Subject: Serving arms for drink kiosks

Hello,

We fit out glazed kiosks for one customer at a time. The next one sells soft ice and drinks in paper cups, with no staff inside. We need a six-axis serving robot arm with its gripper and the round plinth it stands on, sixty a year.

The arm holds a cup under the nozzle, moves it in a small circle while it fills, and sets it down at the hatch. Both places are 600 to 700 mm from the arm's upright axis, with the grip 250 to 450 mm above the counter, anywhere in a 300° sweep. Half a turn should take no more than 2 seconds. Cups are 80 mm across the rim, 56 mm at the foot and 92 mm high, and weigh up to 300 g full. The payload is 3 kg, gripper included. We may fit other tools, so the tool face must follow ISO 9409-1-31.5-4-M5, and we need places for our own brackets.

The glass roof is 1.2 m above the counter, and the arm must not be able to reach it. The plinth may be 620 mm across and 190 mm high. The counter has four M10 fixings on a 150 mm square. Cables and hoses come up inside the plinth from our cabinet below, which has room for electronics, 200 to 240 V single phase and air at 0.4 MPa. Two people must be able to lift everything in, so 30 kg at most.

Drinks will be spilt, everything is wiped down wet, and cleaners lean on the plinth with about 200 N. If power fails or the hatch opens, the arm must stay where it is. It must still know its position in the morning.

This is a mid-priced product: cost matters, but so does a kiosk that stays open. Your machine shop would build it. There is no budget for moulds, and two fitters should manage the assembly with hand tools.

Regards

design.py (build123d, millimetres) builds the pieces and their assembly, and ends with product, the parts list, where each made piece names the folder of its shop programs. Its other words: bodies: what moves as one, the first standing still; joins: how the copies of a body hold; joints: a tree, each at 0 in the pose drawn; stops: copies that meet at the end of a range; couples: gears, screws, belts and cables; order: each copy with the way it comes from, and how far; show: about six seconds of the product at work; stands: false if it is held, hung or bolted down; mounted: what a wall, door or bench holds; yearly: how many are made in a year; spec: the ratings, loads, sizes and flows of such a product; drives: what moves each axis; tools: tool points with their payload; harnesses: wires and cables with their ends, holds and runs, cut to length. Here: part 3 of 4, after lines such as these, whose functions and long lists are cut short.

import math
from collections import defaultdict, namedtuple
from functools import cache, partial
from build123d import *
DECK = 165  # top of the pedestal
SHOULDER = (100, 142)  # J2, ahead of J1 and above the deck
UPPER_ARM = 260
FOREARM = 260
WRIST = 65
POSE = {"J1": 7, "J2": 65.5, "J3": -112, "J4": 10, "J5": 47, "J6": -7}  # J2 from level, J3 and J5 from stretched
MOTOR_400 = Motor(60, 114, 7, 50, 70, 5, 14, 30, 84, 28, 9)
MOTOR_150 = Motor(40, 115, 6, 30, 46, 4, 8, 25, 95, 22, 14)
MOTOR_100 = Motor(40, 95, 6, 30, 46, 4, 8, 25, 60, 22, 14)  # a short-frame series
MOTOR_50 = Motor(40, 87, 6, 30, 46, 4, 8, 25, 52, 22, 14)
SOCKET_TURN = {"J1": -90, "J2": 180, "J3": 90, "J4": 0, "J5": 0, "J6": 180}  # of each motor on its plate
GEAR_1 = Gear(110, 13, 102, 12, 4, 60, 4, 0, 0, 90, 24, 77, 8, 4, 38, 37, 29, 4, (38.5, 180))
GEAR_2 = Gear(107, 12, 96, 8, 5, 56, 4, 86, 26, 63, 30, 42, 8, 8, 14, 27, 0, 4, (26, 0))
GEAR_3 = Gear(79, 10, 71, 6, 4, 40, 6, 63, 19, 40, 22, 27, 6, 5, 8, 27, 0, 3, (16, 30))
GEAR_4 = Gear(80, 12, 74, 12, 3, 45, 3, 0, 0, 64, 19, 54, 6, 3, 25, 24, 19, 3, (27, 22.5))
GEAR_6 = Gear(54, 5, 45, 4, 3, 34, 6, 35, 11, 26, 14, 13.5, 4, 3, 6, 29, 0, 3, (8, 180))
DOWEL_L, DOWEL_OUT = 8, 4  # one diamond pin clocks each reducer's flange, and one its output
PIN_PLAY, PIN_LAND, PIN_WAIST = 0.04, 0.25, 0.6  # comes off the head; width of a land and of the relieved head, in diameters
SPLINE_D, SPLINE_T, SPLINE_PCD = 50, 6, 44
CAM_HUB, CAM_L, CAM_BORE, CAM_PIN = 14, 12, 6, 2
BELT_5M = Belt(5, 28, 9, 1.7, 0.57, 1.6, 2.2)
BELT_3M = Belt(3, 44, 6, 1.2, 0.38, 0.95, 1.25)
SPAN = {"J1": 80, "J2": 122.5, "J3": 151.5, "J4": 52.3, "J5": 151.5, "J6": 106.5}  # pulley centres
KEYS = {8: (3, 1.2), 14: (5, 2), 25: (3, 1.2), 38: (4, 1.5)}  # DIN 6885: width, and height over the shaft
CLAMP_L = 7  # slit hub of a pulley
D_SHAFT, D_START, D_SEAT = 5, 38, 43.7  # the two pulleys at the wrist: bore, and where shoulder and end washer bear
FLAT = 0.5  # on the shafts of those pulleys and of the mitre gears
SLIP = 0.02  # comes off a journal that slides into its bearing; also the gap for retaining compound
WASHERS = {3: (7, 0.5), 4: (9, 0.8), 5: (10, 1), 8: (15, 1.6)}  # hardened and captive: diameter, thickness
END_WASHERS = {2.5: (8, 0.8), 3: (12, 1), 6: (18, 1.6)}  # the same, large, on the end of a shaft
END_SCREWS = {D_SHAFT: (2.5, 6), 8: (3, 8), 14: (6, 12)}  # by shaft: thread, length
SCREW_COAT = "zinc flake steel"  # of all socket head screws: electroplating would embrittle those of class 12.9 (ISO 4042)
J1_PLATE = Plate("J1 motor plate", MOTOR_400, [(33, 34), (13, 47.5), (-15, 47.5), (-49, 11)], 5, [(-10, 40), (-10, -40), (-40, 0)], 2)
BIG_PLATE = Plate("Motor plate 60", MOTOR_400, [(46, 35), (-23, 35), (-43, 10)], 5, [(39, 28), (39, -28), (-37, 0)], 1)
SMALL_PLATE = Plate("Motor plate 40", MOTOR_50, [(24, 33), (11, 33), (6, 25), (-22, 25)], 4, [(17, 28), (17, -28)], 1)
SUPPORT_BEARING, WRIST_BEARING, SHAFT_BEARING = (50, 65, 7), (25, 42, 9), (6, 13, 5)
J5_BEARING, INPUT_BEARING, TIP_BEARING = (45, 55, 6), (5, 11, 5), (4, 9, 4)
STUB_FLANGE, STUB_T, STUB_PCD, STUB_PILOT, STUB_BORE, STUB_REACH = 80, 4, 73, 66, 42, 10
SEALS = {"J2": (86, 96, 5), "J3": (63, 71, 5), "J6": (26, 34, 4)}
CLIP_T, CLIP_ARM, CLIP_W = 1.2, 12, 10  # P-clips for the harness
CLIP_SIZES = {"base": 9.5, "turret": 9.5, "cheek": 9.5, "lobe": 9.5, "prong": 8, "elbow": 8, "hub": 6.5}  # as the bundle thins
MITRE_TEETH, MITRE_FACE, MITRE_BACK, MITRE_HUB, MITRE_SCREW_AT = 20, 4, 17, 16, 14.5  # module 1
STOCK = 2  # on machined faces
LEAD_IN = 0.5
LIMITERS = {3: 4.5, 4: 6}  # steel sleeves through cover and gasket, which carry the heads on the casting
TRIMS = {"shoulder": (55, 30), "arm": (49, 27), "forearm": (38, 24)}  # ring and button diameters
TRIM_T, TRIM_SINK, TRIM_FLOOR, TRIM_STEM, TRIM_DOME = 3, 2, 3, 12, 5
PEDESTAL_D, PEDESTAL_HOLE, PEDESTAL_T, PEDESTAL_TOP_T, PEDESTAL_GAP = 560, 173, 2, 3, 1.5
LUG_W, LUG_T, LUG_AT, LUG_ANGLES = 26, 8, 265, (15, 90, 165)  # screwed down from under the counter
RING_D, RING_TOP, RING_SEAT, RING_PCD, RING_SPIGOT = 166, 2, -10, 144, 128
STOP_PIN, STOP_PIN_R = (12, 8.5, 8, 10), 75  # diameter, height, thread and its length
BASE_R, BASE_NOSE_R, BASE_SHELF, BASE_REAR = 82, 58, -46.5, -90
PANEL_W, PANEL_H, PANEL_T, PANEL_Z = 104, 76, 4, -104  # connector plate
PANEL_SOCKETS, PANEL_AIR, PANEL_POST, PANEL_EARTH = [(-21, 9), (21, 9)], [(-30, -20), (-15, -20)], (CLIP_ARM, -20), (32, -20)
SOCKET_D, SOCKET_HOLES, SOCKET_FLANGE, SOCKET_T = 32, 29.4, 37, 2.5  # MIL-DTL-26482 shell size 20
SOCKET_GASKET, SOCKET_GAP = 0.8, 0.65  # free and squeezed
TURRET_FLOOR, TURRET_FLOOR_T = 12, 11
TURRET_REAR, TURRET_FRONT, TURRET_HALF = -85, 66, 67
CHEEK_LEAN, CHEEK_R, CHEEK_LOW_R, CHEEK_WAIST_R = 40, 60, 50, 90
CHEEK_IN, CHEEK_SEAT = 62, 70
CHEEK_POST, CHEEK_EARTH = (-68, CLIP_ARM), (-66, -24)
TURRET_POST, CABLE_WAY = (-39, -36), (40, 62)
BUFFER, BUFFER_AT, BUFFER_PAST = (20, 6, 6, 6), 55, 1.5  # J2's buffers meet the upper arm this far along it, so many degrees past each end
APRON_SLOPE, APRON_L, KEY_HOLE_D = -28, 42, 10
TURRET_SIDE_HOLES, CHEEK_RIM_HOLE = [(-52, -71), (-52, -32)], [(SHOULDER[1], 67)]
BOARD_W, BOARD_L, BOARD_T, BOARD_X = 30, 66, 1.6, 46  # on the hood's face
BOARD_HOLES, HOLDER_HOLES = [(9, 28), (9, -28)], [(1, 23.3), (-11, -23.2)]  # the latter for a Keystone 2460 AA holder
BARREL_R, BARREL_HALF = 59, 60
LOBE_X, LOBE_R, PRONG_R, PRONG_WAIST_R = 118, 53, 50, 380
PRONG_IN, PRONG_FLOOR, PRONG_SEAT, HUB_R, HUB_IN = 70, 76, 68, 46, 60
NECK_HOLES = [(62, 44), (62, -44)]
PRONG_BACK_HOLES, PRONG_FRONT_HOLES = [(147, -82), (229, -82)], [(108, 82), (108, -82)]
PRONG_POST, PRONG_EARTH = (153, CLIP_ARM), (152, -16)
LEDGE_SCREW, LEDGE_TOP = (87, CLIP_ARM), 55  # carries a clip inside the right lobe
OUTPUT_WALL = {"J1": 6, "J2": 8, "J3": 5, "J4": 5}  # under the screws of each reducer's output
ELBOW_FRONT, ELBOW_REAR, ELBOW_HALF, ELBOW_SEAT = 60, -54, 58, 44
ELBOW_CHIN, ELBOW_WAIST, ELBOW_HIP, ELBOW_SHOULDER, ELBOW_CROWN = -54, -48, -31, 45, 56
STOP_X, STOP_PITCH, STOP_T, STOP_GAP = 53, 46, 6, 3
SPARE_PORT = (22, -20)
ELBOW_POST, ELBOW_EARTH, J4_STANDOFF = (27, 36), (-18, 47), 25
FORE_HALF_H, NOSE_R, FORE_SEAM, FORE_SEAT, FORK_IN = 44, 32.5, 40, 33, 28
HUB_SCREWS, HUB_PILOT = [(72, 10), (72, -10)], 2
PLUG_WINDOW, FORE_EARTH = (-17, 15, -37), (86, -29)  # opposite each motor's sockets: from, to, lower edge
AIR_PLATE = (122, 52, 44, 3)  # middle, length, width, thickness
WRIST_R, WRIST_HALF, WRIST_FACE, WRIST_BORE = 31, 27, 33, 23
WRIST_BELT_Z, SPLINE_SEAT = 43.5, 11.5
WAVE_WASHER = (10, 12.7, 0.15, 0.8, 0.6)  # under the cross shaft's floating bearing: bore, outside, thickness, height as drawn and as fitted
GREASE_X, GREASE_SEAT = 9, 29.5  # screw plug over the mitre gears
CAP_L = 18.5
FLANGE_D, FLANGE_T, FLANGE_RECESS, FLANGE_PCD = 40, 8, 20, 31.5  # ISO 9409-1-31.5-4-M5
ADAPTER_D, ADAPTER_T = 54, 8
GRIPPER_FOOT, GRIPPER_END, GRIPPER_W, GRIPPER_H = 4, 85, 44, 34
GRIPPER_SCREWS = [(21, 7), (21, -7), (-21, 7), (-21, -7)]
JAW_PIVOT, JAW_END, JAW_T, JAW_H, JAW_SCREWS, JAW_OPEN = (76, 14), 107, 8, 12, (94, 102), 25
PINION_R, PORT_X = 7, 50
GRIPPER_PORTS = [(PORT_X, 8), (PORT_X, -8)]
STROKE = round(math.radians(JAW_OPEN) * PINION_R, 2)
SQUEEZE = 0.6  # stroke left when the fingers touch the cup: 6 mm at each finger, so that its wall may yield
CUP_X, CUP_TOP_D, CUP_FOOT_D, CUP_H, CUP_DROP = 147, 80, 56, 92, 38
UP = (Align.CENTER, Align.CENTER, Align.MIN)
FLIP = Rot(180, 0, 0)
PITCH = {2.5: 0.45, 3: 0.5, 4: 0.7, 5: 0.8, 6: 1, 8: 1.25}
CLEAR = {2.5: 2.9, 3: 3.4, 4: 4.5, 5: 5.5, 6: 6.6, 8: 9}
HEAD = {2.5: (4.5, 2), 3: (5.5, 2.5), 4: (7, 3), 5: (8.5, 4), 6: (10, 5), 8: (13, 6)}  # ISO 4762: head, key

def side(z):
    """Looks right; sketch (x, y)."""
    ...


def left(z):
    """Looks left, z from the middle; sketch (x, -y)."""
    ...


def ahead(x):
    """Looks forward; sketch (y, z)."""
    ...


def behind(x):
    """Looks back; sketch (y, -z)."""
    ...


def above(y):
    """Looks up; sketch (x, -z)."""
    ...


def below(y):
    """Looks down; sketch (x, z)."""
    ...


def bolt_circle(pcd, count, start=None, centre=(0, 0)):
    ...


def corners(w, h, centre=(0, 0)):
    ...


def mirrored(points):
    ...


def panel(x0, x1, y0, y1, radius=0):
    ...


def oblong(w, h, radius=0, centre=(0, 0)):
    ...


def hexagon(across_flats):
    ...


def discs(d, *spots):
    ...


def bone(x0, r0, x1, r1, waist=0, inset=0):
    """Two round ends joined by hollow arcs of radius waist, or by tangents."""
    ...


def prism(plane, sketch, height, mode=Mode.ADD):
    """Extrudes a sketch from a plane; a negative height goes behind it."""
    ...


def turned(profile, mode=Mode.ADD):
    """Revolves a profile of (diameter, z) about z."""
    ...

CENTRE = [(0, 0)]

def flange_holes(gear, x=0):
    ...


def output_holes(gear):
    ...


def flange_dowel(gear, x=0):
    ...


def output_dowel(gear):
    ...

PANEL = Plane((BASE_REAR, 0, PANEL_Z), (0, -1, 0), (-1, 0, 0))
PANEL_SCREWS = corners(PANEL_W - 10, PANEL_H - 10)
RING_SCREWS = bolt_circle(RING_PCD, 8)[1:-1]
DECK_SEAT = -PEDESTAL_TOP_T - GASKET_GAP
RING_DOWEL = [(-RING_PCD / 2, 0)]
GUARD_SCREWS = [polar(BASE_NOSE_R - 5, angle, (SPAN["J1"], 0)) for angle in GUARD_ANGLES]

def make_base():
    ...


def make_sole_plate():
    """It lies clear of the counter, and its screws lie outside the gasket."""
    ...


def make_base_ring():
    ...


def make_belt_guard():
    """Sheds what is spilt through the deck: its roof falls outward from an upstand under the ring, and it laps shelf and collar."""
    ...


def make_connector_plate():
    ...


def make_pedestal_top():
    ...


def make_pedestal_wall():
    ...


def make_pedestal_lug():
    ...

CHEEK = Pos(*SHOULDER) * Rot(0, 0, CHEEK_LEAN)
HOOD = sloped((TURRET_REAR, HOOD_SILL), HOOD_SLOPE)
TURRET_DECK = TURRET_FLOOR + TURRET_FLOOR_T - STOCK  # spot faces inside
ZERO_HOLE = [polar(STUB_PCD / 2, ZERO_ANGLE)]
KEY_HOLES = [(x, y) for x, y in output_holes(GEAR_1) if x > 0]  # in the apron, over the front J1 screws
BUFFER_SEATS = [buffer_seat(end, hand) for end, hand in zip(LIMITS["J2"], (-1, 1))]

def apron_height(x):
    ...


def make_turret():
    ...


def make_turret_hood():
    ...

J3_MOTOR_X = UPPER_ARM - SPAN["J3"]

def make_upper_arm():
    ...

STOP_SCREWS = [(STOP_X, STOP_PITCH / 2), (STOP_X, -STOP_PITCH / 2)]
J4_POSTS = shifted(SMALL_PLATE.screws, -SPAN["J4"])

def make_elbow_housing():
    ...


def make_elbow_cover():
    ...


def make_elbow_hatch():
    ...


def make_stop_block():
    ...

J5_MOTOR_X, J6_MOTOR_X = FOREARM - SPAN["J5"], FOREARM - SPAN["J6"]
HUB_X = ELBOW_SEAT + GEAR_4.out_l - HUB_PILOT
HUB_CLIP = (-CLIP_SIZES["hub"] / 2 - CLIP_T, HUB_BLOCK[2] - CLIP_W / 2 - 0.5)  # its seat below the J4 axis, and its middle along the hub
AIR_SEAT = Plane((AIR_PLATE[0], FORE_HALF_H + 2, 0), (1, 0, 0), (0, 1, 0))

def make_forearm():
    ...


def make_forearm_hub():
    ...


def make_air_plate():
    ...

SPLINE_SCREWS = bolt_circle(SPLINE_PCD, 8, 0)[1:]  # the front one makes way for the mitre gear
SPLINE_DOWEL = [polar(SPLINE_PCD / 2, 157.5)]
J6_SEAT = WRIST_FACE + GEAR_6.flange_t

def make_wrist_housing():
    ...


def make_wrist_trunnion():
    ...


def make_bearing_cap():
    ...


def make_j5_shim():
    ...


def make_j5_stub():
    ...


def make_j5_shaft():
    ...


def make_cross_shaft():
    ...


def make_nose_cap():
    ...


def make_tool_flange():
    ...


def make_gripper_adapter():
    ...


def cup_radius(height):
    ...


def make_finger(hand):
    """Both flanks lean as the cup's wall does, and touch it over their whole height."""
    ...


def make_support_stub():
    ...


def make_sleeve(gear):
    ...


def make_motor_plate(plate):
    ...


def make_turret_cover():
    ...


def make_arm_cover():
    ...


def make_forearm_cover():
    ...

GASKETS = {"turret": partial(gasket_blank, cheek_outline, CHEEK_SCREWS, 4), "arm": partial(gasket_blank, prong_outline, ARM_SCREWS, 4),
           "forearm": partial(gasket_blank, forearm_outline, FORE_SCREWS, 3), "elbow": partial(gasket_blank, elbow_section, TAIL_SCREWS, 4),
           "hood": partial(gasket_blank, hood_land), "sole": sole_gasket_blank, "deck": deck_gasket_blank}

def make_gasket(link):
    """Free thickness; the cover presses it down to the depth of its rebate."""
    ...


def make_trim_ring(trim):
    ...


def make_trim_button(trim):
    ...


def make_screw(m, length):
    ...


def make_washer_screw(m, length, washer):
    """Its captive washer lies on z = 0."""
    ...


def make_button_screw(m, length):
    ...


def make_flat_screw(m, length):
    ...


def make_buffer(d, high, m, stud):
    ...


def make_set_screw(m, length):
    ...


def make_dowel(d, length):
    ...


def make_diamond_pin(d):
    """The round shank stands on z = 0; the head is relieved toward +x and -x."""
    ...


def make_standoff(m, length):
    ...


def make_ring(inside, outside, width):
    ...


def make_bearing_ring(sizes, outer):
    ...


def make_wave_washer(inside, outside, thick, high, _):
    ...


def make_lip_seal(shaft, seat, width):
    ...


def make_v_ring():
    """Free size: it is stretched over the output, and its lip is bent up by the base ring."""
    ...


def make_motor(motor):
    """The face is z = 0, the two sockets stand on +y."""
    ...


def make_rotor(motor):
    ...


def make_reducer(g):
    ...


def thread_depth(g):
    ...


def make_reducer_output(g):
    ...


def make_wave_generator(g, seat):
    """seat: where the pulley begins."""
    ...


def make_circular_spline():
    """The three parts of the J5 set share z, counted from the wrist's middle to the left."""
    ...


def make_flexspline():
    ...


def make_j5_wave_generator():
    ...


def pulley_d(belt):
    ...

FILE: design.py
def pulley_clamp(belt, shaft, hub):
    """Diameter of the hub, its screw's size and length, and the plane under that screw's head."""
    wall, m, length = (8, 3, 10) if belt.pitch == 5 else (6, 2.5, 8)
    middle = hub * (belt.width / 2 + 1 + CLAMP_L / 2) - (hub < 0)
    return shaft + 2 * wall, m, length, Plane((-shaft / 2 - m, m, middle), (1, 0, 0), (0, 1, 0))


def make_pulley(belt, shaft, hub):
    """One flange, below the teeth; the two pulleys of a belt face opposite ways. z = 0 is the belt's middle.

    hub: 1 or -1 for a slit hub above or below, 0 for none.
    """
    d, half = pulley_d(belt), belt.width / 2 + 0.5
    with BuildPart() as p:
        turned([(0, -half - 1), (0, half), (d - 1, half), (d, half - LEAD_IN), (d, -half), (d + 3, -half), (d + 3, -half - 1)])
        with BuildSketch():  # HTD grooves
            with PolarLocations(d / 2 - belt.groove_h + belt.groove_r + 1, belt.teeth):
                SlotCenterToCenter(2, 2 * belt.groove_r)
        extrude(amount=half, both=True, mode=Mode.SUBTRACT)
        if hub:
            wide, m, _, seat = pulley_clamp(belt, shaft, hub)
            foot = side(hub * half - (hub < 0))
            prism(foot, discs(wide) - panel(-wide, 0, -0.5, 0.5), hub * CLAMP_L)
            prism(foot, panel(-wide, 0, -wide, wide), hub * 0.8, Mode.SUBTRACT)
            prism(seat, oblong(2 * wide, CLAMP_L, 0, (HEAD[m][0] / 2 + 0.2 - wide, 0)), wide, Mode.SUBTRACT)
            prism(seat, discs(CLEAR[m]), -m, Mode.SUBTRACT)
            prism(seat, discs(m), -wide, Mode.SUBTRACT)
        if shaft == D_SHAFT:
            prism(Plane.XY, discs(shaft + 2), D_START - WRIST_BELT_Z)
            prism(side(D_SEAT - WRIST_BELT_Z), discs(END_WASHERS[END_SCREWS[shaft][0]][0] + 1), half, Mode.SUBTRACT)
            way = discs(shaft) - panel(shaft / 2 - FLAT, shaft, -shaft, shaft)
        else:
            gap = 0 if hub or shaft in END_SCREWS else 2 * SLIP
            way = discs(shaft + gap) + panel(0, shaft / 2 + KEYS[shaft][1] + 0.2, -KEYS[shaft][0] / 2, KEYS[shaft][0] / 2)
        extrude(way, half + 1 + CLAMP_L, both=True, mode=Mode.SUBTRACT)
    return p.part


def make_belt(belt, driver, span):
    path = (-span, pulley_d(driver) / 2, 0, pulley_d(belt) / 2)
    with BuildPart() as p:
        extrude(bone(*path, inset=-belt.back) - bone(*path), belt.width / 2, both=True)
    return p.part


def make_mitre_gear():
    """The apex is the origin; a tooth stands a quarter pitch from the set screw."""
    r, k = MITRE_TEETH / 2, math.sqrt(0.5)
    toe = 1 - MITRE_FACE * k / r
    flank = [(-1.4, 0.95), (-0.6, 0.87), (0, 0.72), (0.5, 0.52), (0.95, 0.28)]  # height over the pitch cone, half thickness
    with BuildPart() as p:
        root = (2 * (r - 1.25 * k), r + 1.25 * k)
        turned([(6, toe * root[1]), (6, MITRE_BACK + 1), (8, MITRE_BACK + 1), (8, MITRE_BACK), (MITRE_HUB, MITRE_BACK), (MITRE_HUB, 12), root, (toe * root[0], toe * root[1])])
        heel = [Vector(r + h * k, w, r - h * k) for h, w in mirrored(flank)]
        tooth = loft([Face(Wire.make_polygon([v * f for v in heel])) for f in (0.995, toe)], ruled=True, mode=Mode.PRIVATE)
        with PolarLocations(0, MITRE_TEETH, 90 / MITRE_TEETH):
            add(tooth)
        prism(ahead(0), discs(3, (0, MITRE_SCREW_AT)), MITRE_HUB, Mode.SUBTRACT)
    return p.part


def socket_flange():
    return oblong(SOCKET_FLANGE, SOCKET_FLANGE, 3) - discs(CLEAR[3], *corners(SOCKET_HOLES, SOCKET_HOLES))


def make_socket_gasket():
    with BuildPart() as p:
        extrude(socket_flange() - discs(SOCKET_D + 0.2), SOCKET_GASKET)
    return p.part


def make_panel_socket():
    with BuildPart() as p:
        extrude(socket_flange(), SOCKET_T)
        turned([(0, -10), (0, 5), (SOCKET_D - 4, 5), (SOCKET_D - 4, 16), (SOCKET_D, 16), (SOCKET_D, -10)])
    return p.part


def make_air_elbow():
    """Goes through the air plate from below; z = 0 is the plate's top."""
    with BuildPart() as p:
        prism(side(-AIR_PLATE[3]), hexagon(10), -4)
        turned([(0, -17), (0, 2), (4, 2), (4, 9), (6.6, 9), (6.6, 6), (8, 6), (8, -17)])
        prism(ahead(0), discs(7.5, (0, -13)), -9)
    return p.part


def make_air_union():
    """Lies on a plate at z = 0; takes 4 mm tube outside and 2 mm inside."""
    with BuildPart() as p:
        extrude(hexagon(10), 4)
        turned([(0, -13), (0, 4), (4, 4), (4, 12), (9, 12), (9, 0), (8, 0), (8, -9), (6.6, -9), (6.6, -13)])
        prism(side(-13), discs(1.5), 17, Mode.SUBTRACT)
    return p.part


def make_nut(m, across_flats, thick):
    with BuildPart() as p:
        extrude(hexagon(across_flats) - discs(m), thick)
    return p.part


def make_spare_fitting():
    with BuildPart() as p:
        extrude(hexagon(9), 5)
        turned([(0, -4), (0, 16), (9.5, 16), (9.5, 14), (8, 14), (8, 0), (5, 0), (5, -4)])
    return p.part


def make_sensor_socket():
    with BuildPart() as p:
        extrude(hexagon(7), 2)
        turned([(0, -8), (0, 6), (5, 6), (5, -8)])
    return p.part


def make_cable_clip(way):
    """The screw is the z axis; the harness runs along x."""
    ring = (-CLIP_ARM, way / 2 + CLIP_T)
    with BuildPart() as p:
        prism(ahead(-CLIP_W / 2), discs(way + 2 * CLIP_T, ring) + panel(1 - CLIP_ARM, 5, 0, 2 * CLIP_T) - discs(way, ring), CLIP_W)
        prism(Plane.XY, discs(CLEAR[4]), 2 * CLIP_T, Mode.SUBTRACT)
    return p.part


def make_blanking_plug():
    d = KEY_HOLE_D
    with BuildPart() as p:
        turned([(0, 0), (1.06 * d, 0), (1.04 * d, -10), (0.9 * d, -10.5), (0, -10.5)])
    return p.part


def make_gripper():
    """x along the tool from the flange's face; the jaws swing in the x-z plane."""
    foot = ahead(ADAPTER_T)
    with BuildPart() as p:
        prism(foot, discs(ADAPTER_D) - discs(CLEAR[3], *GRIPPER_SCREWS), GRIPPER_FOOT)
        prism(foot, oblong(GRIPPER_H, GRIPPER_W, 2), GRIPPER_END - ADAPTER_T)
        prism(ahead(JAW_PIVOT[0] - PINION_R - 2), oblong(JAW_H + 0.1, GRIPPER_W + 2), 30, Mode.SUBTRACT)
        prism(ahead(36 - SQUEEZE), discs(25.1), 8 + STROKE + SQUEEZE, Mode.SUBTRACT)
        prism(ahead(36), discs(10.1), 37, Mode.SUBTRACT)
        prism(above(-20), discs(4.05, JAW_PIVOT, (JAW_PIVOT[0], -JAW_PIVOT[1])), 40, Mode.SUBTRACT)
        prism(above(-20), discs(4.2, *corners(42, 30, (41, 0))), 40, Mode.SUBTRACT)
        for plane in (above(GRIPPER_H / 2), below(-GRIPPER_H / 2)):
            prism(plane, panel(ADAPTER_T + GRIPPER_FOOT + 2, GRIPPER_END, -2, 2), -3.5, Mode.SUBTRACT)
        prism(left(GRIPPER_W / 2), discs(5, *GRIPPER_PORTS), -6, Mode.SUBTRACT)
    return p.part


def make_gripper_piston():
    with BuildPart() as p:
        prism(ahead(36), discs(25), 8)
        prism(ahead(36), discs(10), 34)
        prism(ahead(70), oblong(JAW_H, 2 * (JAW_PIVOT[1] - PINION_R) - 0.2), 10)
    return p.part


def make_gripper_jaw():
    """About its pivot; y points outward."""
    with BuildPart() as p:
        extrude(discs(2 * PINION_R) + panel(0, JAW_END - JAW_PIVOT[0], -JAW_T / 2, JAW_T / 2), JAW_H / 2, both=True)
        Cylinder(2, GRIPPER_H - 2)
        prism(above(JAW_T / 2), discs(3, *[(x - JAW_PIVOT[0], 0) for x in JAW_SCREWS]), -JAW_T, Mode.SUBTRACT)
    return p.part


def make_speed_controller():
    with BuildPart() as p:
        turned([(0, -4), (0, 25), (5, 25), (5, 20), (3, 20), (3, 17), (7, 17), (7, 14), (9.5, 14), (9.5, 0), (5, 0), (5, -4)])
        prism(ahead(0), discs(9, (0, 9)), -17)
    return p.part


def make_reed_switch():
    with BuildPart() as p:
        Box(22, 4.04, 5, align=UP)
    return p.part


def make_cup():
    top = 2 * cup_radius(CUP_H)
    with BuildPart() as p:
        turned([(0, 5), (0, 5.5), (2 * cup_radius(5.5) - 1, 5.5), (top - 1, CUP_H), (CUP_TOP_D - 1, CUP_H), (CUP_TOP_D, CUP_H - 1.5), (CUP_TOP_D - 1, CUP_H - 3),
                (2 * cup_radius(CUP_H - 3), CUP_H - 3), (CUP_FOOT_D, 0), (CUP_FOOT_D - 1.5, 0), (CUP_FOOT_D - 1, 5)])
    return p.part


def make_battery_board():
    with BuildPart() as p:
        extrude(oblong(BOARD_W, BOARD_L) - discs(3.2, *BOARD_HOLES) - discs(2.6, *HOLDER_HOLES), BOARD_T)
    return p.part


# ---- List of pieces
SHAPES, PIECES = {}, {}
WHITE, CAST, ALU = "#f1f1ef paint", "aluminium A356", "aluminium 6061-T6"  # the foundry heat treats every casting to T6 before it is machined


def made(name, shape, material, finish, **more):
    SHAPES[name], PIECES[name] = shape, {"folder": name.lower().replace(" ", "_"), "material": material, "finish": finish, **more}
    return name


def bought(name, shape, sold_as, finish=None, material=None, grams=None, **more):
    entry = {"bought": sold_as, "finish": finish, "material": material, "grams": grams, **more}
    SHAPES[name], PIECES[name] = shape, {key: value for key, value in entry.items() if value}
    return name


def threads(m, spots, start, end, male=False, plane=Plane.XY):
    return [{"male": male, "d": m, "pitch": PITCH[m], "from": list(plane.from_local_coords((x, y, start))), "to": list(plane.from_local_coords((x, y, end)))} for x, y in spots]


made("Pedestal top", make_pedestal_top, "aluminium 5052-H32", WHITE)
made("Pedestal wall", make_pedestal_wall, "aluminium 5052-H32", WHITE)
made("Pedestal lug", make_pedestal_lug, "aluminium 5052-H32", WHITE)
made("Base", make_base, CAST, "dark grey paint")
made("Sole plate", make_sole_plate, "aluminium 5052-H32", "anodised aluminium")
made("Base ring", make_base_ring, ALU, "#2b2a2a anodised aluminium")
made("Belt guard", make_belt_guard, "PA12", "white plastic")
made("Connector plate", make_connector_plate, "stainless steel 304", "stainless steel")
made("Turret", make_turret, CAST, WHITE)
made("Turret hood", make_turret_hood, "PA12", WHITE)
made("Turret cover", make_turret_cover, "PA12", WHITE)
made("Upper arm", make_upper_arm, CAST, WHITE)
made("Arm cover", make_arm_cover, "PA12", WHITE)
made("Elbow housing", make_elbow_housing, CAST, WHITE)
made("Elbow cover", make_elbow_cover, "PA12", WHITE)
made("Elbow hatch", make_elbow_hatch, "aluminium 5052-H32", WHITE)
made("Stop block", make_stop_block, "mild steel S235", "zinc steel")
made("Forearm", make_forearm, CAST, WHITE)
made("Forearm cover", make_forearm_cover, "PA12", WHITE)
made("Forearm hub", make_forearm_hub, ALU, "aluminium")
made("Air plate", make_air_plate, "stainless steel 304", "stainless steel")
made("Wrist housing", make_wrist_housing, ALU, WHITE)
made("Wrist trunnion", make_wrist_trunnion, "stainless steel 303", "stainless steel")
made("Bearing cap", make_bearing_cap, "aluminium 7075-T6", "aluminium")
made("J5 shim", make_j5_shim, "stainless steel 430", "stainless steel")
made("J5 stub", make_j5_stub, "stainless steel 303", "stainless steel")
made("J5 shaft", make_j5_shaft, "stainless steel 303", "stainless steel")
made("Cross shaft", make_cross_shaft, "stainless steel 303", "stainless steel")
made("Nose cap", make_nose_cap, ALU, "aluminium")

made("Tool flange", make_tool_flange, "stainless steel 303", "stainless steel")
made("Gripper adapter", make_gripper_adapter, ALU, "aluminium")
made("Left finger", partial(make_finger, 1), "acetal (POM)", "black plastic")
made("Right finger", partial(make_finger, -1), "acetal (POM)", "black plastic")
made("Support stub", make_support_stub, "aluminium 7075-T6", "aluminium")
made("J1 sleeve", partial(make_sleeve, GEAR_1), "acetal (POM)", "white plastic")
made("J4 sleeve", partial(make_sleeve, GEAR_4), "acetal (POM)", "white plastic")
for plate in (J1_PLATE, BIG_PLATE, SMALL_PLATE):
    made(plate.name, partial(make_motor_plate, plate), "mild steel S235", "zinc steel")
made("Battery board", make_battery_board, "FR4", "green plastic")
for link in GASKETS:
    made(f"{link.title()} gasket", partial(make_gasket, link), "foam", "grey rubber")
for trim in TRIMS:
    made(f"{trim.title()} ring", partial(make_trim_ring, trim), ALU, "#161618 anodised aluminium")
    made(f"{trim.title()} button", partial(make_trim_button, trim), ALU, "#b3141e anodised aluminium")

MOTORS = {MOTOR_400: (400, 1.27, 1500), MOTOR_150: (150, 0.48, 750), MOTOR_100: (100, 0.32, 620), MOTOR_50: (50, 0.16, 510)}  # watts, N m, grams
for motor, (watts, torque, grams) in MOTORS.items():
    sold_as = f"AC servo motor {watts} W 200 V, {torque} N m, 6000 rpm, with key, 24 V brake and multi-turn absolute encoder"
    bought(f"Servo {watts} W", partial(make_motor, motor), sold_as, "black paint", "aluminium", round(0.8 * grams))
    bought(f"Servo rotor {watts} W", partial(make_rotor, motor), sold_as, "steel", "steel", round(0.2 * grams))
REDUCERS = {"J1": (GEAR_1, 25, 100, (480, 810, 310)), "J2": (GEAR_2, 25, 100, (1000, 330, 270)),  # size, ratio, grams of case, output and input
            "J3": (GEAR_3, 17, 100, (580, 100, 70)), "J4": (GEAR_4, 17, 80, (280, 400, 120)), "J6": (GEAR_6, 11, 50, (130, 30, 20))}
J5_RATIO = 80
# Each belt, and its height over its reducer's flange or the forearm's seat
BELTS = {"J1": (BELT_5M._replace(teeth=36), 23.5), "J2": (BELT_5M, 22.5), "J3": (BELT_3M, 24), "J4": (BELT_3M._replace(teeth=40), 20),
         "J5": (BELT_3M, WRIST_BELT_Z - FORE_SEAT), "J6": (BELT_3M._replace(teeth=32), WRIST_BELT_Z - FORE_SEAT)}  # the J5 belt straddles the J6 motor
# The seals of J4's hollow shaft drag with 0.25 N m, so its input needs 0.35 N m at rated torque and 0.53 at peak.
# The 100 W motor gives 0.41 and 1.2 through a 30:40 belt, and turns at 5760 rpm at full speed. The other belts are 1:1.
MOTOR_PULLEYS = {joint: b for joint, (b, _) in BELTS.items()} | {"J4": BELT_3M._replace(teeth=30)}
for joint, (gear, size, ratio, grams) in REDUCERS.items():
    sold_as = f"strain wave reducer size {size}, {ratio}:1, sealed, {'hollow shaft' if gear.hollow else 'input shaft'}, crossed roller output bearing"
    bought(f"{joint} reducer", partial(make_reducer, gear), sold_as, "steel", "steel", grams[0],
           threads=gear is GEAR_4 and threads(gear.screw, flange_holes(gear), 0, gear.flange_t))
    bought(f"{joint} reducer output", partial(make_reducer_output, gear), sold_as, "steel", "steel", grams[1],
           threads=threads(gear.out_screw, output_holes(gear), -gear.out_l, thread_depth(gear) - gear.out_l))
    bought(f"{joint} wave generator", partial(make_wave_generator, gear, BELTS[joint][1] - BELTS[joint][0].width / 2 - 1.5), sold_as, "steel", "steel", grams[2],
           threads=gear.shaft in END_SCREWS and threads(END_SCREWS[gear.shaft][0], CENTRE, gear.shaft_l, gear.shaft_l - END_SCREWS[gear.shaft][1]))
for name, shape, grams in (("circular spline", make_circular_spline, 38), ("flexspline", make_flexspline, 14), ("wave generator", make_j5_wave_generator, 38)):
    bought("J5 " + name, shape, f"strain wave reducer size 14, {J5_RATIO}:1, cup component set", "steel", "steel", grams)
for number, sizes, grams in ((6810, SUPPORT_BEARING, 52), (6905, WRIST_BEARING, 42), (6709, J5_BEARING, 25), (686, SHAFT_BEARING, 3), (685, INPUT_BEARING, 2), (684, TIP_BEARING, 1)):
    sold_as = "ball bearing {}-2RS, {} x {} x {}".format(number, *sizes)
    bought(f"Bearing {number} outer", partial(make_bearing_ring, sizes, True), sold_as, "steel", "steel", round(0.65 * grams, 1))
    bought(f"Bearing {number} inner", partial(make_bearing_ring, sizes, False), sold_as, "steel", "steel", round(0.35 * grams, 1))
for joint, sizes in SEALS.items():
    bought(f"{joint} lip seal", partial(make_lip_seal, *sizes), "rotary shaft seal {} x {} x {} NBR".format(*sizes), "black rubber", "rubber NBR")
bought("Wave washer", partial(make_wave_washer, *WAVE_WASHER), "wave spring washer for a 13 mm bearing, 12 N at 0.6 mm", "steel", "spring steel", flexible=True)
bought("V ring", make_v_ring, "V-ring seal VA-90 NBR", "black rubber", "rubber NBR")
bought("Mitre gear", make_mitre_gear, "mitre bevel gear, module 1, 20 teeth, hardened", "blackened steel", "steel", 14, threads=threads(3, [(0, MITRE_SCREW_AT)], MITRE_HUB / 2, 3, plane=ahead(0)))
bought("Panel socket", make_panel_socket, "circular receptacle MIL-DTL-26482 20-41, 600 V 7.5 A", "#55603f paint", "aluminium", 35)
bought("Socket gasket", make_socket_gasket, "flange gasket for a receptacle of shell size 20", "black rubber", "rubber CR")
bought("Air union", make_air_union, "push-in bulkhead union M8, 4 mm to 2 mm tube", "nickel", "brass", 7, threads=threads(8, CENTRE, 0, -9, True))
bought("Air elbow", make_air_elbow, "push-in bulkhead elbow M8, 2 mm to 4 mm tube", "nickel", "brass", 8, threads=threads(8, CENTRE, -3, 6, True))
bought("Union nut", partial(make_nut, 8, 10, 5), "bulkhead nut M8", "nickel", "brass", threads=threads(8, CENTRE, 0, 5))
bought("Spare fitting", make_spare_fitting, "push-in fitting M5 with blanking plug", "orange plastic", "brass", 4, threads=threads(5, CENTRE, 0, -4, True))
bought("Sensor socket", make_sensor_socket, "M5 panel socket, 3 poles, 60 V 1 A", "nickel", "brass", 2, threads=threads(5, CENTRE, 0, -8, True))
bought("Blanking plug", make_blanking_plug, "tapered rubber plug for a 10 mm hole", "white rubber", "silicone")
GRIPPER = "pneumatic gripper: double-acting cylinder, 25 mm bore, with rack and pinion jaws"
bought("Gripper", make_gripper, GRIPPER, "aluminium", "aluminium", 240, threads=threads(5, GRIPPER_PORTS, 0, -6, plane=left(GRIPPER_W / 2)))
bought("Gripper piston", make_gripper_piston, GRIPPER, "steel", "steel", 35)
bought("Gripper jaw", make_gripper_jaw, GRIPPER, "blackened steel", "steel", 32, threads=threads(3, [(x - JAW_PIVOT[0], 0) for x in JAW_SCREWS], 0, -JAW_T, plane=above(JAW_T / 2)))
bought("Speed controller", make_speed_controller, "elbow flow control M5 for 4 mm tube", "black plastic", "brass", 7, threads=threads(5, CENTRE, 0, -4, True))
bought("Reed switch", make_reed_switch, "cylinder reed switch 24 V for a 4 mm slot, with leads", "black plastic", "PA6", 3)
bought("Paper cup", make_cup, "paper cup 8 oz", "#a9bfdc paint", "card", 8, prop=True)
bought("Lock washer", partial(make_ring, 4.3, 8, 0.5), "serrated lock washer M4 for the earth lug", "stainless steel", "steel")
bought("Countersunk screw M3x8", partial(make_flat_screw, 3, 8), "ISO10642 M3x8", "stainless steel")
bought("Socket nut", partial(make_nut, 5, 8, 4.7), "ISO4032 M5")
bought("Stop pin", partial(make_buffer, *STOP_PIN), "screw-in stop pin M8 with a 12 mm polyurethane sleeve", "black rubber", "steel", 8, threads=threads(STOP_PIN[2], CENTRE, 0, -STOP_PIN[3], True))
bought("Buffer", partial(make_buffer, *BUFFER), "polyurethane buffer 20 x 6, 90 Shore A, on a steel disc with M6 stud", "#e8e8e4 plastic", "steel", 7, threads=threads(BUFFER[2], CENTRE, 0, -BUFFER[3], True))
bought("Cross pin", partial(make_dowel, CAM_PIN, CAM_HUB), f"coiled spring pin {CAM_PIN} x {CAM_HUB}", "blackened steel", "steel")

# ---- Where the links stand
BASE = Pos(0, 0, DECK) * Rot(0, 0, 90 - POSE["J1"])
TURRET = Location(Plane((0, 0, DECK), (0, 1, 0), (1, 0, 0)))
ARM = TURRET * Pos(*SHOULDER) * Rot(0, 0, POSE["J2"])
ELBOW = ARM * Pos(UPPER_ARM, 0) * Rot(0, 0, POSE["J3"])
FORE = ELBOW * Rot(POSE["J4"], 0, 0)
HAND = FORE * Pos(FOREARM, 0) * Rot(0, 0, POSE["J5"])
TOOL = HAND * Rot(POSE["J6"], 0, 0) * Pos(WRIST, 0)


def on(frame, plane, spot=(0, 0)):
    return frame * plane.location * Pos(*spot)


def point(frame, *xyz):
    return [round(v, 3) for v in (frame * Pos(*xyz)).position]


def way(frame, *xyz):
    return [round(v, 6) for v in ((frame * Pos(*xyz)).position - frame.position).normalized()]


# Each axis: the bodies that it joins, its reducer's two frames, and its motor with plate and seat.
Stage = namedtuple("Stage", "on moves seat output motor plate motor_seat")
STAGES = {
    "J1": Stage("base", "turret", BASE * Pos(0, 0, RING_SEAT) * Rot(0, 180, 0), on(TURRET, below(RING_SEAT)),
                MOTOR_400, J1_PLATE, BASE * Pos(SPAN["J1"], 0, BASE_SHELF) * Rot(0, 0, 180)),
    "J2": Stage("turret", "upper arm", on(TURRET * CHEEK, left(CHEEK_SEAT)), on(ARM, left(CHEEK_SEAT)),
                MOTOR_400, BIG_PLATE, on(TURRET * CHEEK, left(CHEEK_SEAT), (-SPAN["J2"], 0))),
    "J3": Stage("upper arm", "elbow", on(ARM, left(PRONG_SEAT), (UPPER_ARM, 0)), on(ELBOW, left(PRONG_SEAT)),
                MOTOR_150, SMALL_PLATE, on(ARM, left(PRONG_FLOOR - STOCK), (J3_MOTOR_X, 0))),
    "J4": Stage("elbow", "forearm", on(ELBOW, behind(ELBOW_SEAT)), on(FORE, behind(ELBOW_SEAT)),
                MOTOR_100, SMALL_PLATE, on(ELBOW, ahead(ELBOW_SEAT - J4_STANDOFF - SMALL_PLATE.thick), (-SPAN["J4"], 0))),
    "J5": Stage("forearm", "wrist", on(FORE, left(FORE_SEAT), (FOREARM, 0)), on(HAND, left(0)),
                MOTOR_50, SMALL_PLATE, on(FORE, left(FORE_SEAT), (J5_MOTOR_X, 0))),
    "J6": Stage("wrist", "flange", on(HAND, behind(J6_SEAT)) * Rot(0, 0, -90), on(TOOL, behind(J6_SEAT - WRIST)),
                MOTOR_50, SMALL_PLATE, on(FORE, side(FORE_SEAT), (J6_MOTOR_X, 0))),
}
BELT_FRAMES = {joint: s.seat * Pos(0, 0, BELTS[joint][1]) for joint, s in STAGES.items()} | {"J6": FORE * Pos(FOREARM, 0, WRIST_BELT_Z)}

# ---- Assembly: each step places its copies and names their body
# Screws and set screws in metal get medium threadlocker; those of the reducers are class 12.9.
# Output screws: M8 20 N m, M5 6, M4 4, M3 2. Their washers then press the castings with under 130 MPa,
# and friction alone holds 1.5 times each axis's peak torque or more.
# Hatch, air plate, connector plate with its air unions, base ring and belt guard are bedded in liquid sealant
PLACES, BODIES, JOINS, NAMED, CLIPS, EARTHS = defaultdict(list), defaultdict(list), [], {}, {}, {}


def copy(piece, body, place):
    PLACES[piece].append(place)
    BODIES[body].append(f"{piece}-{len(PLACES[piece])}")
    return BODIES[body][-1]


def step(names, frame, come=(0, 0, 1), travel=60):
    return {"put": names, "from": way(frame, *come), "travel": travel}


def way_out(frame, moves):
    return [[v * Vector(xyz).length for v in way(frame, *xyz)] for xyz in moves]


def put(piece, body, *places, come=(0, 0, 1), travel=60, join=None, tag=None):
    names = [copy(piece, body, place) for place in places]
    if join:
        JOINS.extend([name, *join] for name in names)
    if tag:
        NAMED[tag] = names[0]
    return step(names, places[0], come, travel)


def group(name, steps, frame, come=(0, 0, 1), travel=60):
    return [{"group": name, "steps": steps}, step(["@" + name], frame, come, travel)]


def screws(m, length, body, frame, spots, travel=40):
    piece = bought(f"Screw M{m}x{length}", partial(make_screw, m, length), f"ISO4762 M{m}x{length}", SCREW_COAT)
    return put(piece, body, *[frame * Pos(*spot) for spot in spots], travel=travel)


def washer_screws(m, length, body, frame, spots, travel=40, washers=WASHERS):
    piece = bought(f"Washer screw M{m}x{length}", partial(make_washer_screw, m, length, washers[m]), f"socket head screw M{m} x {length}, 12.9, with captive {washers[m][0]} mm washer",
                   SCREW_COAT, "steel", threads=threads(m, CENTRE, 0, washers[m][1] - length, True))
    return put(piece, body, *[frame * Pos(*spot) for spot in spots], travel=travel)


def button_screws(body, frame, spots, travel=20, m=3, length=6):
    piece = bought(f"Button screw M{m}x{length}", partial(make_button_screw, m, length), f"ISO7380 M{m}x{length}", "stainless steel")
    return put(piece, body, *[frame * Pos(*spot) for spot in spots], travel=travel)


def dowel(d, body, frame, spots, holder, length, out):
    """Pressed into a face until it stands out so far."""
    piece = bought(f"Dowel {d}x{length}", partial(make_dowel, d, length), f"ISO2338 {d}x{length}")
    return put(piece, body, frame * Pos(*spots[0], out - length), travel=20, join=(holder, "press"))


def diamond_pin(d, body, frame, spots, holder):
    """Its shank is set into a face with retaining compound, with the reliefs toward the pilot, which stands on the frame's origin, and away from it."""
    (x, y), = spots
    piece = bought(f"Diamond pin {d}x{DOWEL_L}", partial(make_diamond_pin, d), f"diamond locating pin {d} x {DOWEL_L}, hardened, shank {d - SLIP:g}, head {d - PIN_PLAY:g}", "steel", "steel")
    return put(piece, body, frame * Pos(x, y, DOWEL_OUT - DOWEL_L) * Rot(0, 0, math.degrees(math.atan2(y, x))), travel=20, join=(holder, "glue"))


def output_pin(joint, link):
    """Bonded into the bare link; its head slides into the output, so that no force passes the reducer's bearing."""
    s, gear = STAGES[joint], REDUCERS[joint][0]
    return diamond_pin(gear.dowel, s.moves, s.output * Pos(0, 0, -gear.out_l), output_dowel(gear), link)


def set_screw(m, length, body, frame, shaft, z=0):
    return blanks(m, length, body, on(frame, ahead(shaft / 2 - FLAT + length)), [(0, z)]) | {"travel": 30}


def blanks(m, length, body, frame, spots):
    """Set screws, flush with a plane."""
    piece = bought(f"Set screw M{m}x{length}", partial(make_set_screw, m, length), f"ISO4026 M{m}x{length}", "blackened steel")
    return put(piece, body, *[frame * Pos(*spot) for spot in spots], travel=12)


def limiters(m, length, body, frame, spots, cover):
    """Split sleeves, which spring into the cover's holes."""
    piece = bought(f"Limiter M{m}", partial(make_ring, 1.1 * m, LIMITERS[m] + 0.04, length), f"split compression limiter for M{m}, {LIMITERS[m]} x {length}", "zinc steel", "steel")
    return put(piece, body, *[frame * Pos(*spot) for spot in spots], travel=30, join=(cover, "press"))


def cover_screws(m, body, frame, spots):
    return washer_screws(4, 12, body, frame, spots, 30) if m == 4 else screws(m, 10, body, frame, spots, 30)


def standoffs(m, length, body, frame, spots, travel=40):
    piece = bought(f"Standoff M{m}x{length}", partial(make_standoff, m, length), f"hexagon spacer, male-female, M{m} x {length}", "nickel", "steel",
                   threads=threads(m, CENTRE, 0, -6, True) + threads(m, CENTRE, length, length - 9))
    return put(piece, body, *[frame * Pos(*spot) for spot in spots], travel=travel)


def clip(name, body, seat, moves=((0, 0, 70),), hanging=False):
    """A P-clip is closed round the laid harness, and then screwed down."""
    size, place = CLIP_SIZES[name], seat * Pos(0, 0, 2 * CLIP_T) * Rot(0, 180, 0) if hanging else seat
    piece = bought(f"Cable clip {size}", partial(make_cable_clip, size), f"rubber-lined P-clip {size} mm for M4", "black rubber", "PA6")
    steps = [{"put": [copy(piece, body, place)], "path": way_out(seat, moves)}, screws(4, 8, body, seat * Pos(0, 0, 2 * CLIP_T), CENTRE, 90)]
    CLIPS[name] = {"by": steps[0]["put"][0], "at": point(place, 0, -CLIP_ARM, size / 2 + CLIP_T), "along": way(place, 1, 0, 0), "after": steps[1]["put"][0]}
    return steps


def earth(body, seat, lead):
    """A ring lug between a serrated washer and a screw, on bare metal; lead: the way its wire leaves."""
    steps = [put("Lock washer", body, seat, travel=30), screws(4, 6, body, seat * Pos(0, 0, 1.3), CENTRE, 30)]
    EARTHS[body + " earth"] = {"on": steps[1]["put"][0], "by": "ring M4", "at": point(seat, 0, 0, 0.5), "out": way(seat, *lead), "row": way(seat, 0, 0, 1)}
    return steps


def bearing(number, place, outer_body, inner_body, seat=None, shaft=None, come=(0, 0, 1)):
    """seat, shaft: what holds each ring, and how. Glue is a medium retaining compound, which lets go when it is warmed."""
    rings = [copy(f"Bearing {number} outer", outer_body, place), copy(f"Bearing {number} inner", inner_body, place)]
    JOINS.extend([ring, *holder] for ring, holder in zip(rings, (seat, shaft)) if holder)
    return step(rings, place, come, 50)


def pulley(joint, shaft, body, place, hub=0, come=(0, 0, 1)):
    """A key or flat drives it. Its slit hub clamps the shaft; without one, an end screw or retaining compound holds it against a shoulder."""
    b = MOTOR_PULLEYS[joint] if body.endswith("rotor") else BELTS[joint][0]
    _, m, length, seat = pulley_clamp(b, shaft, hub)
    fixing = "D-bore" if shaft == D_SHAFT else "keyway and clamping hub" if hub else "keyway"
    piece = bought(body.capitalize() + " pulley", partial(make_pulley, b, shaft, hub), f"timing pulley HTD {b.teeth}-{b.pitch}M-{b.width}, one flange, bore {shaft}, {fixing}",
                   "aluminium", "aluminium", threads=hub and threads(m, CENTRE, -m - 0.5, -length, plane=seat))
    if hub:
        return [put(piece, body, place, come=come, join=(NAMED[body], "clamp")), screws(m, length, body, on(place, seat), CENTRE, 30)]
    if shaft not in END_SCREWS:
        return [put(piece, body, place, join=(NAMED[body], "glue"))]  # it slides on, so that no force passes the input's bearings
    end = D_SEAT - WRIST_BELT_Z if shaft == D_SHAFT else b.width / 2 + 0.5
    return [put(piece, body, place), washer_screws(*END_SCREWS[shaft], body, place * Pos(0, 0, end), CENTRE, washers=END_WASHERS)]


def reducer(joint):
    """On the bench a reducer gets the pin in its flange, and the pulley or mitre gear on its input."""
    s, gear, body = STAGES[joint], REDUCERS[joint][0], joint + " input"
    case, output, NAMED[body] = copy(f"{joint} reducer", s.on, s.seat), copy(f"{joint} reducer output", s.moves, s.output), copy(f"{joint} wave generator", body, s.seat)
    unit = [{"put": [case, output, NAMED[body]]},
            diamond_pin(gear.dowel, s.on, s.seat * (Pos(0, 0, gear.flange_t) if joint == "J6" else FLIP), flange_dowel(gear), case)]
    if joint != "J6":
        return [*unit, *pulley(joint, gear.shaft, body, BELT_FRAMES[joint], 1 if joint == "J1" else 0)]
    apex = s.seat * Pos(0, 0, J6_SEAT) * FLIP
    return [*unit, put("Mitre gear", body, apex, come=(0, 0, -1)), set_screw(3, 4, body, apex, gear.shaft, MITRE_SCREW_AT)]


def belt(joint, body):
    b, driver = BELTS[joint][0], MOTOR_PULLEYS[joint]
    length = b.pitch * round(2 * SPAN[joint] / b.pitch + (b.teeth + driver.teeth) / 2)
    piece = bought(f"Belt {length}", partial(make_belt, b, driver, SPAN[joint]), f"timing belt HTD {length}-{b.pitch}M-{b.width}", "black rubber", "rubber CR")
    return put(piece, body, BELT_FRAMES[joint], travel=90, tag=joint + " belt")


def plate_top(joint):
    s = STAGES[joint]
    return s.motor_seat * (FLIP if joint == "J4" else Pos(0, 0, s.plate.thick))


def servo(joint, body, with_belt=True):
    """A motor is screwed to its plate and gets its pulley on the bench; it goes in at the slack end of its slots."""
    s = STAGES[joint]
    seat, motor, rotor, watts = s.motor_seat, s.motor, joint + " rotor", MOTORS[s.motor][0]
    NAMED[joint + " motor"], NAMED[rotor] = copy(f"Servo {watts} W", body, seat * Rot(0, 0, SOCKET_TURN[joint])), copy(f"Servo rotor {watts} W", rotor, seat)
    height = (seat.inverse() * BELT_FRAMES[joint]).position.Z
    place = seat * Pos(0, 0, height) * Rot(180 * with_belt, 0, 0)
    bench = [{"put": [NAMED[joint + " motor"], NAMED[rotor]]}, put(s.plate.name, body, seat),
             screws(motor.screw, motor.flange + s.plate.thick, body, on(seat, left(motor.flange)), bolt_circle(motor.pcd, 4), motor.length + 10),
             *([belt(joint, body)] if with_belt else []),
             *pulley(joint, motor.shaft, rotor, place, -1 if body == "forearm" else 1, (0, 0, -1 if with_belt else 1))]
    return group(joint + " motor", bench, plate_top(joint), travel=110 if joint == "J4" else 170)


def tension(joint, body):
    """With the belt on both pulleys the motor is pulled back, and its plate is screwed down."""
    plate = STAGES[joint].plate
    return washer_screws(4, 2 * plate.thick + 2, body, plate_top(joint), plate.screws, 100 if joint == "J4" else 50)


def output_screws(joint, length, travel):
    s, gear = STAGES[joint], REDUCERS[joint][0]
    return washer_screws(gear.out_screw, length, s.moves, on(s.output, left(gear.out_l + OUTPUT_WALL[joint])), output_holes(gear), travel)


def fork_reducer(joint, length):
    s, gear = STAGES[joint], REDUCERS[joint][0]
    return [*group(joint + " reducer", reducer(joint), s.seat), screws(gear.screw, length, s.on, s.seat * Pos(0, 0, gear.flange_t), flange_holes(gear))]


def stub(joint, place):
    """The stub takes its bearing with it through the cheek, and settles while the joint is swung; its screws then hold 3 kN by friction.

    A set screw plugs the zero hole.
    """
    s, top = STAGES[joint], place * Pos(0, 0, STUB_T)
    first = put("Support stub", s.on, place)
    ball = bearing(6810, place * Pos(0, 0, -STUB_REACH - SUPPORT_BEARING[2]), s.moves, s.on, None, (first["put"][0], "press"), (0, 0, -1))
    return [*group(joint + " stub", [first, ball], place), screws(3, 12, s.on, top, bolt_circle(STUB_PCD, 6, 0)), blanks(4, 4, s.on, top, ZERO_HOLE)]


def lip_seal(joint, frame, half, link):
    return put(joint + " lip seal", STAGES[joint].moves, on(frame, left(half - SEALS[joint][2])), join=(link, "press"))


def covers(link, trim, body, frame, seam, boss, m, seat, holes, moves=((0, 0, 30),)):
    steps = []
    for hand, plane in (("left", left(seam)), ("right", side(seam))):
        name, place = f"{hand} {link.lower()} cover", on(frame, plane)
        cap = place * Pos(boss[0], 0, boss[1] - TRIM_SINK)
        bench = [put(f"{link} cover", body, place), put(f"{trim} ring", body, cap), put(f"{trim} button", body, cap), screws(3, 8, body, on(cap, left(TRIM_FLOOR)), CENTRE)]
        bench.append(limiters(m, seat, body, place, holes, bench[0]["put"][0]))
        path = way_out(place, moves)
        steps += [{"put": [copy(f"{link} gasket", body, place)], "path": path}, {"group": name, "steps": bench}, {"put": ["@" + name], "path": path},
                  cover_screws(m, body, place * Pos(0, 0, seat), holes)]
    return steps


PANEL_FACE = on(BASE, PANEL.offset(PANEL_T))
AIR_FACE = on(FORE, AIR_SEAT.offset(AIR_PLATE[3]))
BOARD_PLACE = on(TURRET, HOOD, (BOARD_X, 0)) * Rot(0, 0, 180)
LEFT_FORK, RIGHT_FORK = (on(FORE, plane, (FOREARM, 0)) for plane in (left(0), side(0)))
# Foot and height of each post that carries a clip
POSTS = {"base": (on(BASE, PANEL, PANEL_POST) * FLIP * Rot(0, 0, -90), 80),
         "turret": (on(TURRET, above(TURRET_DECK), TURRET_POST) * Rot(0, 0, 90), 15),
         "cheek": (on(TURRET * CHEEK, side(CHEEK_SEAT), CHEEK_POST), 10),
         "prong": (on(ARM, side(PRONG_FLOOR - STOCK), PRONG_POST), 10),
         "elbow": (STAGES["J4"].seat * Pos(ELBOW_POST[0], -ELBOW_POST[1]) * Rot(0, 0, -135), 50)}
POST_TOPS = {name: foot * Pos(0, 0, height) for name, (foot, height) in POSTS.items()}
FLANGE_FACE = on(TOOL, ahead(0))
JAWS = {"right jaw": TOOL * Rot(90, 0, 0), "left jaw": TOOL * Rot(-90, 0, 0)}
THROTTLES = [on(TOOL, left(GRIPPER_W / 2), spot) for spot in GRIPPER_PORTS]
CUP_PLACE = on(TOOL, above(-CUP_DROP), (CUP_X, 0))
REED_PLACE = on(TOOL, below(3.5 - GRIPPER_H / 2), (PORT_X, 0))


def post(name, body, travel=40):
    foot, height = POSTS[name]
    return standoffs(4, height, body, foot, CENTRE, travel)


def pedestal_half(k, frame):
    name, floor, weld = f"pedestal half {k}", frame * Pos(0, 0, -DECK), (f"Pedestal wall-{k}", "weld")
    bench = [put("Pedestal wall", "base", floor),
             put("Pedestal lug", "base", *[floor * Rot(0, 0, angle) for angle in LUG_ANGLES], join=weld),
             put("Pedestal top", "base", frame * Pos(0, 0, -PEDESTAL_TOP_T), join=weld)]
    return [{"group": name, "steps": bench}, {"put": ["@" + name], "path": way_out(frame, ((0, 0, 1.5), (0, 150, 0)))}]


ORDER = [
    # Base and J1
    put("Base", "base", BASE),
    *servo("J1", "base", False),
    belt("J1", "base") | {"from": [0, 0, 1]},
    *group("J1 reducer", [
        *reducer("J1"),
        put("Base ring", "base", BASE),
        screws(GEAR_1.screw, 20, "base", STAGES["J1"].seat * Pos(0, 0, GEAR_1.flange_t), flange_holes(GEAR_1))], BASE),  # the slack belt is led on through the open collar
    dowel(6, "base", BASE * Pos(0, 0, RING_TOP), RING_DOWEL, "Base ring-1", 20, 0),
    screws(6, 16, "base", BASE * Pos(0, 0, RING_TOP - 6.5), RING_SCREWS),
    tension("J1", "base"),
    put("Deck gasket", "base", BASE * Pos(0, 0, DECK_SEAT), join=("Base ring-1", "glue")),  # self-adhesive
    put("Belt guard", "base", BASE, come=(1, 0, 0), travel=110),
    screws(3, 8, "base", BASE * Pos(0, 0, BASE_SHELF + STOCK + 3), GUARD_SCREWS, 50),
    put("J1 sleeve", "turret", STAGES["J1"].output * Pos(0, 0, -GEAR_1.out_l) * FLIP),
    put("V ring", "turret", BASE * Pos(0, 0, RING_TOP), join=("J1 reducer output-1", "press")),
    # Turret
    put("Stop pin", "base", BASE * Pos(STOP_PIN_R, 0, RING_TOP)),
    *group("turret", [
        put("Turret", "turret", TURRET),
        output_pin("J1", "Turret-1"),
        put("Stop pin", "turret", on(TURRET, below(TURRET_FLOOR), (-STOP_PIN_R, 0))),
        *[put("Buffer", "turret", on(TURRET, seat)) for seat, _ in BUFFER_SEATS]], TURRET, (0, 1, 0)),
    output_screws("J1", 12, 120),
    put("Blanking plug", "turret", *[on(TURRET, above(apron_height(x) + 3), (x, y)) for x, y in KEY_HOLES], travel=30, join=("Turret-1", "press")),
    blanks(4, 4, "turret", on(TURRET, left(TURRET_HALF - 0.5)), TURRET_SIDE_HOLES),
    blanks(3, 4, "turret", on(TURRET, ahead(SHOULDER[0] + CHEEK_R)), CHEEK_RIM_HOLE),
    post("turret", "turret", 90),
    post("cheek", "turret"),
    *earth("turret", on(TURRET * CHEEK, side(CHEEK_SEAT), CHEEK_EARTH), (-2, 0, 1)),
    # Upper arm and J2
    *group("upper arm", [
        put("Upper arm", "upper arm", ARM),
        output_pin("J2", "Upper arm-1"),
        blanks(6, 5, "upper arm", on(ARM, left(BARREL_HALF)), NECK_HOLES),
        blanks(3, 4, "upper arm", on(ARM, below(1 - LOBE_R)), PRONG_FRONT_HOLES),
        *[blanks(3, 4, "upper arm", on(ARM, above(high)), [spot]) for spot, high in zip(PRONG_BACK_HOLES, (48.5, 46.5))],
        lip_seal("J2", ARM, BARREL_HALF, "Upper arm-1"),
        post("prong", "upper arm"),
        *earth("upper arm", on(ARM, side(PRONG_FLOOR - STOCK), PRONG_EARTH), (-2, 0, 1))], ARM, (1, 0, 0), 140),
    *fork_reducer("J2", 20),
    output_screws("J2", 20, 150),
    *stub("J2", on(TURRET, side(CHEEK_SEAT), SHOULDER)),
    *servo("J2", "turret"),
    tension("J2", "turret"),
    # Elbow with J4, and J3
    *group("elbow", [
        put("Elbow housing", "elbow", ELBOW),
        output_pin("J3", "Elbow housing-1"),
        lip_seal("J3", ELBOW, ELBOW_HALF, "Elbow housing-1"),
        *group("J4 reducer", reducer("J4"), STAGES["J4"].seat, travel=130),
        screws(3, 16, "elbow", on(ELBOW, ahead(ELBOW_FRONT - 6)), flange_holes(GEAR_4)),
        standoffs(4, J4_STANDOFF, "elbow", STAGES["J4"].seat, J4_POSTS, 120),
        post("elbow", "elbow", 120),
        belt("J4", "elbow"),
        *servo("J4", "elbow", False),
        tension("J4", "elbow"),
        *earth("elbow", on(ELBOW, behind(ELBOW_REAR), (ELBOW_EARTH[0], -ELBOW_EARTH[1])), (4, 1, 0)),
        put("Stop block", "elbow", on(ELBOW, left(ELBOW_HALF))),
        button_screws("elbow", on(ELBOW, left(ELBOW_HALF + STOP_T)), STOP_SCREWS, m=5, length=16),
        put("Spare fitting", "elbow", on(ELBOW, above(ELBOW_CROWN - 5), SPARE_PORT))], ELBOW, (1, 1, 0), 200),
    *fork_reducer("J3", 16),
    output_screws("J3", 12, 150),
    *stub("J3", on(ARM, side(PRONG_SEAT), (UPPER_ARM, 0))),
    *servo("J3", "upper arm"),
    tension("J3", "upper arm"),
    # Forearm
    put("J4 sleeve", "forearm", STAGES["J4"].output * Pos(0, 0, -GEAR_4.out_l) * FLIP),
    *group("forearm hub", [
        put("Forearm hub", "forearm", on(FORE, ahead(HUB_X))),
        output_pin("J4", "Forearm hub-1")], FORE, (1, 0, 0)),
    output_screws("J4", 10, 40),
    # The harness is soldered to the connector plate and tested on the bench; its plugs are drawn up through the joints one behind the other,
    # as far as the open hub. Only then are the clips closed, and the forearm goes on over the last branches.
    *group("connector plate", [
        put("Connector plate", "base", on(BASE, PANEL)),
        put("Socket gasket", "base", *[PANEL_FACE * Pos(*spot) for spot in PANEL_SOCKETS]),
        put("Panel socket", "base", *[PANEL_FACE * Pos(*spot, SOCKET_GAP) for spot in PANEL_SOCKETS]),
        button_screws("base", PANEL_FACE * Pos(0, 0, SOCKET_GAP + SOCKET_T), [c for s in PANEL_SOCKETS for c in corners(SOCKET_HOLES, SOCKET_HOLES, s)], length=8),
        put("Air union", "base", *[PANEL_FACE * Pos(*spot) for spot in PANEL_AIR]),
        put("Union nut", "base", *[on(BASE, PANEL, spot) * FLIP for spot in PANEL_AIR]),
        *earth("base", on(BASE, PANEL, PANEL_EARTH) * FLIP, (-2, 0, 3)),
        post("base", "base"),
        *clip("base", "base", POST_TOPS["base"])], PANEL_FACE, travel=110),
    screws(4, 10, "base", PANEL_FACE, PANEL_SCREWS),
    *clip("turret", "turret", POST_TOPS["turret"], ((0, 4, 6), (0, 0, 26), (0, -4, 6), (0, 0, 60))),
    *clip("cheek", "turret", POST_TOPS["cheek"]),
    *clip("lobe", "upper arm", on(ARM, side(LEDGE_TOP), LEDGE_SCREW), hanging=True),
    *clip("prong", "upper arm", POST_TOPS["prong"]),
    *clip("elbow", "elbow", POST_TOPS["elbow"]),
    *clip("hub", "forearm", on(FORE, above(HUB_CLIP[0]), (HUB_X + HUB_CLIP[1], CLIP_ARM)), ((40, 0, 0),)),
    put("Forearm", "forearm", FORE, come=(1, 0, 0)),

    *[screws(4, 12, "forearm", on(FORE, plane), HUB_SCREWS, 25) for plane in (left(FORE_SEAT), side(FORE_SEAT))],
    *earth("forearm", on(FORE, side(FORE_SEAT), FORE_EARTH), (2, 0, 1)),
    # Wrist with J6, and J5
    *group("wrist", [
        put("Wrist housing", "wrist", HAND),
        bearing(684, STAGES["J5"].output * Pos(0, 0, SPLINE_SEAT - 1 - TIP_BEARING[2]), "wrist", "J5 input", ("Wrist housing-1", "press")),
        diamond_pin(3, "wrist", on(HAND, left(SPLINE_SEAT)), SPLINE_DOWEL, "Wrist housing-1"),
        put("J5 circular spline", "wrist", STAGES["J5"].output),
        screws(3, 12, "wrist", on(HAND, left(SPLINE_SEAT + SPLINE_T)), SPLINE_SCREWS),
        bearing(6709, on(HAND, left(WRIST_HALF - J5_BEARING[2])), "wrist", "forearm", ("Wrist housing-1", "press"), ("J5 stub-1", "glue")),
        button_screws("wrist", on(HAND, above(GREASE_SEAT)), [(GREASE_X, 0)], m=4),
        *group("J6 reducer", reducer("J6"), HAND, (1, 0, 0)),
        put("Nose cap", "wrist", on(HAND, ahead(J6_SEAT))),
        screws(3, 25, "wrist", on(HAND, ahead(J6_SEAT + CAP_L - 4)), flange_holes(GEAR_6)),
        put("J6 lip seal", "wrist", on(HAND, ahead(J6_SEAT + CAP_L - SEALS["J6"][2])), join=("Nose cap-1", "press")),
        *group("tool flange", [
            put("Tool flange", "flange", FLANGE_FACE),
            output_pin("J6", "Tool flange-1"),
            dowel(5, "flange", FLANGE_FACE, [(FLANGE_PCD / 2, 0)], "Tool flange-1", 12, 6)], FLANGE_FACE),
        screws(3, 10, "flange", FLANGE_FACE * Pos(0, 0, -9), output_holes(GEAR_6))], FORE, (1, 0, 0), 90),
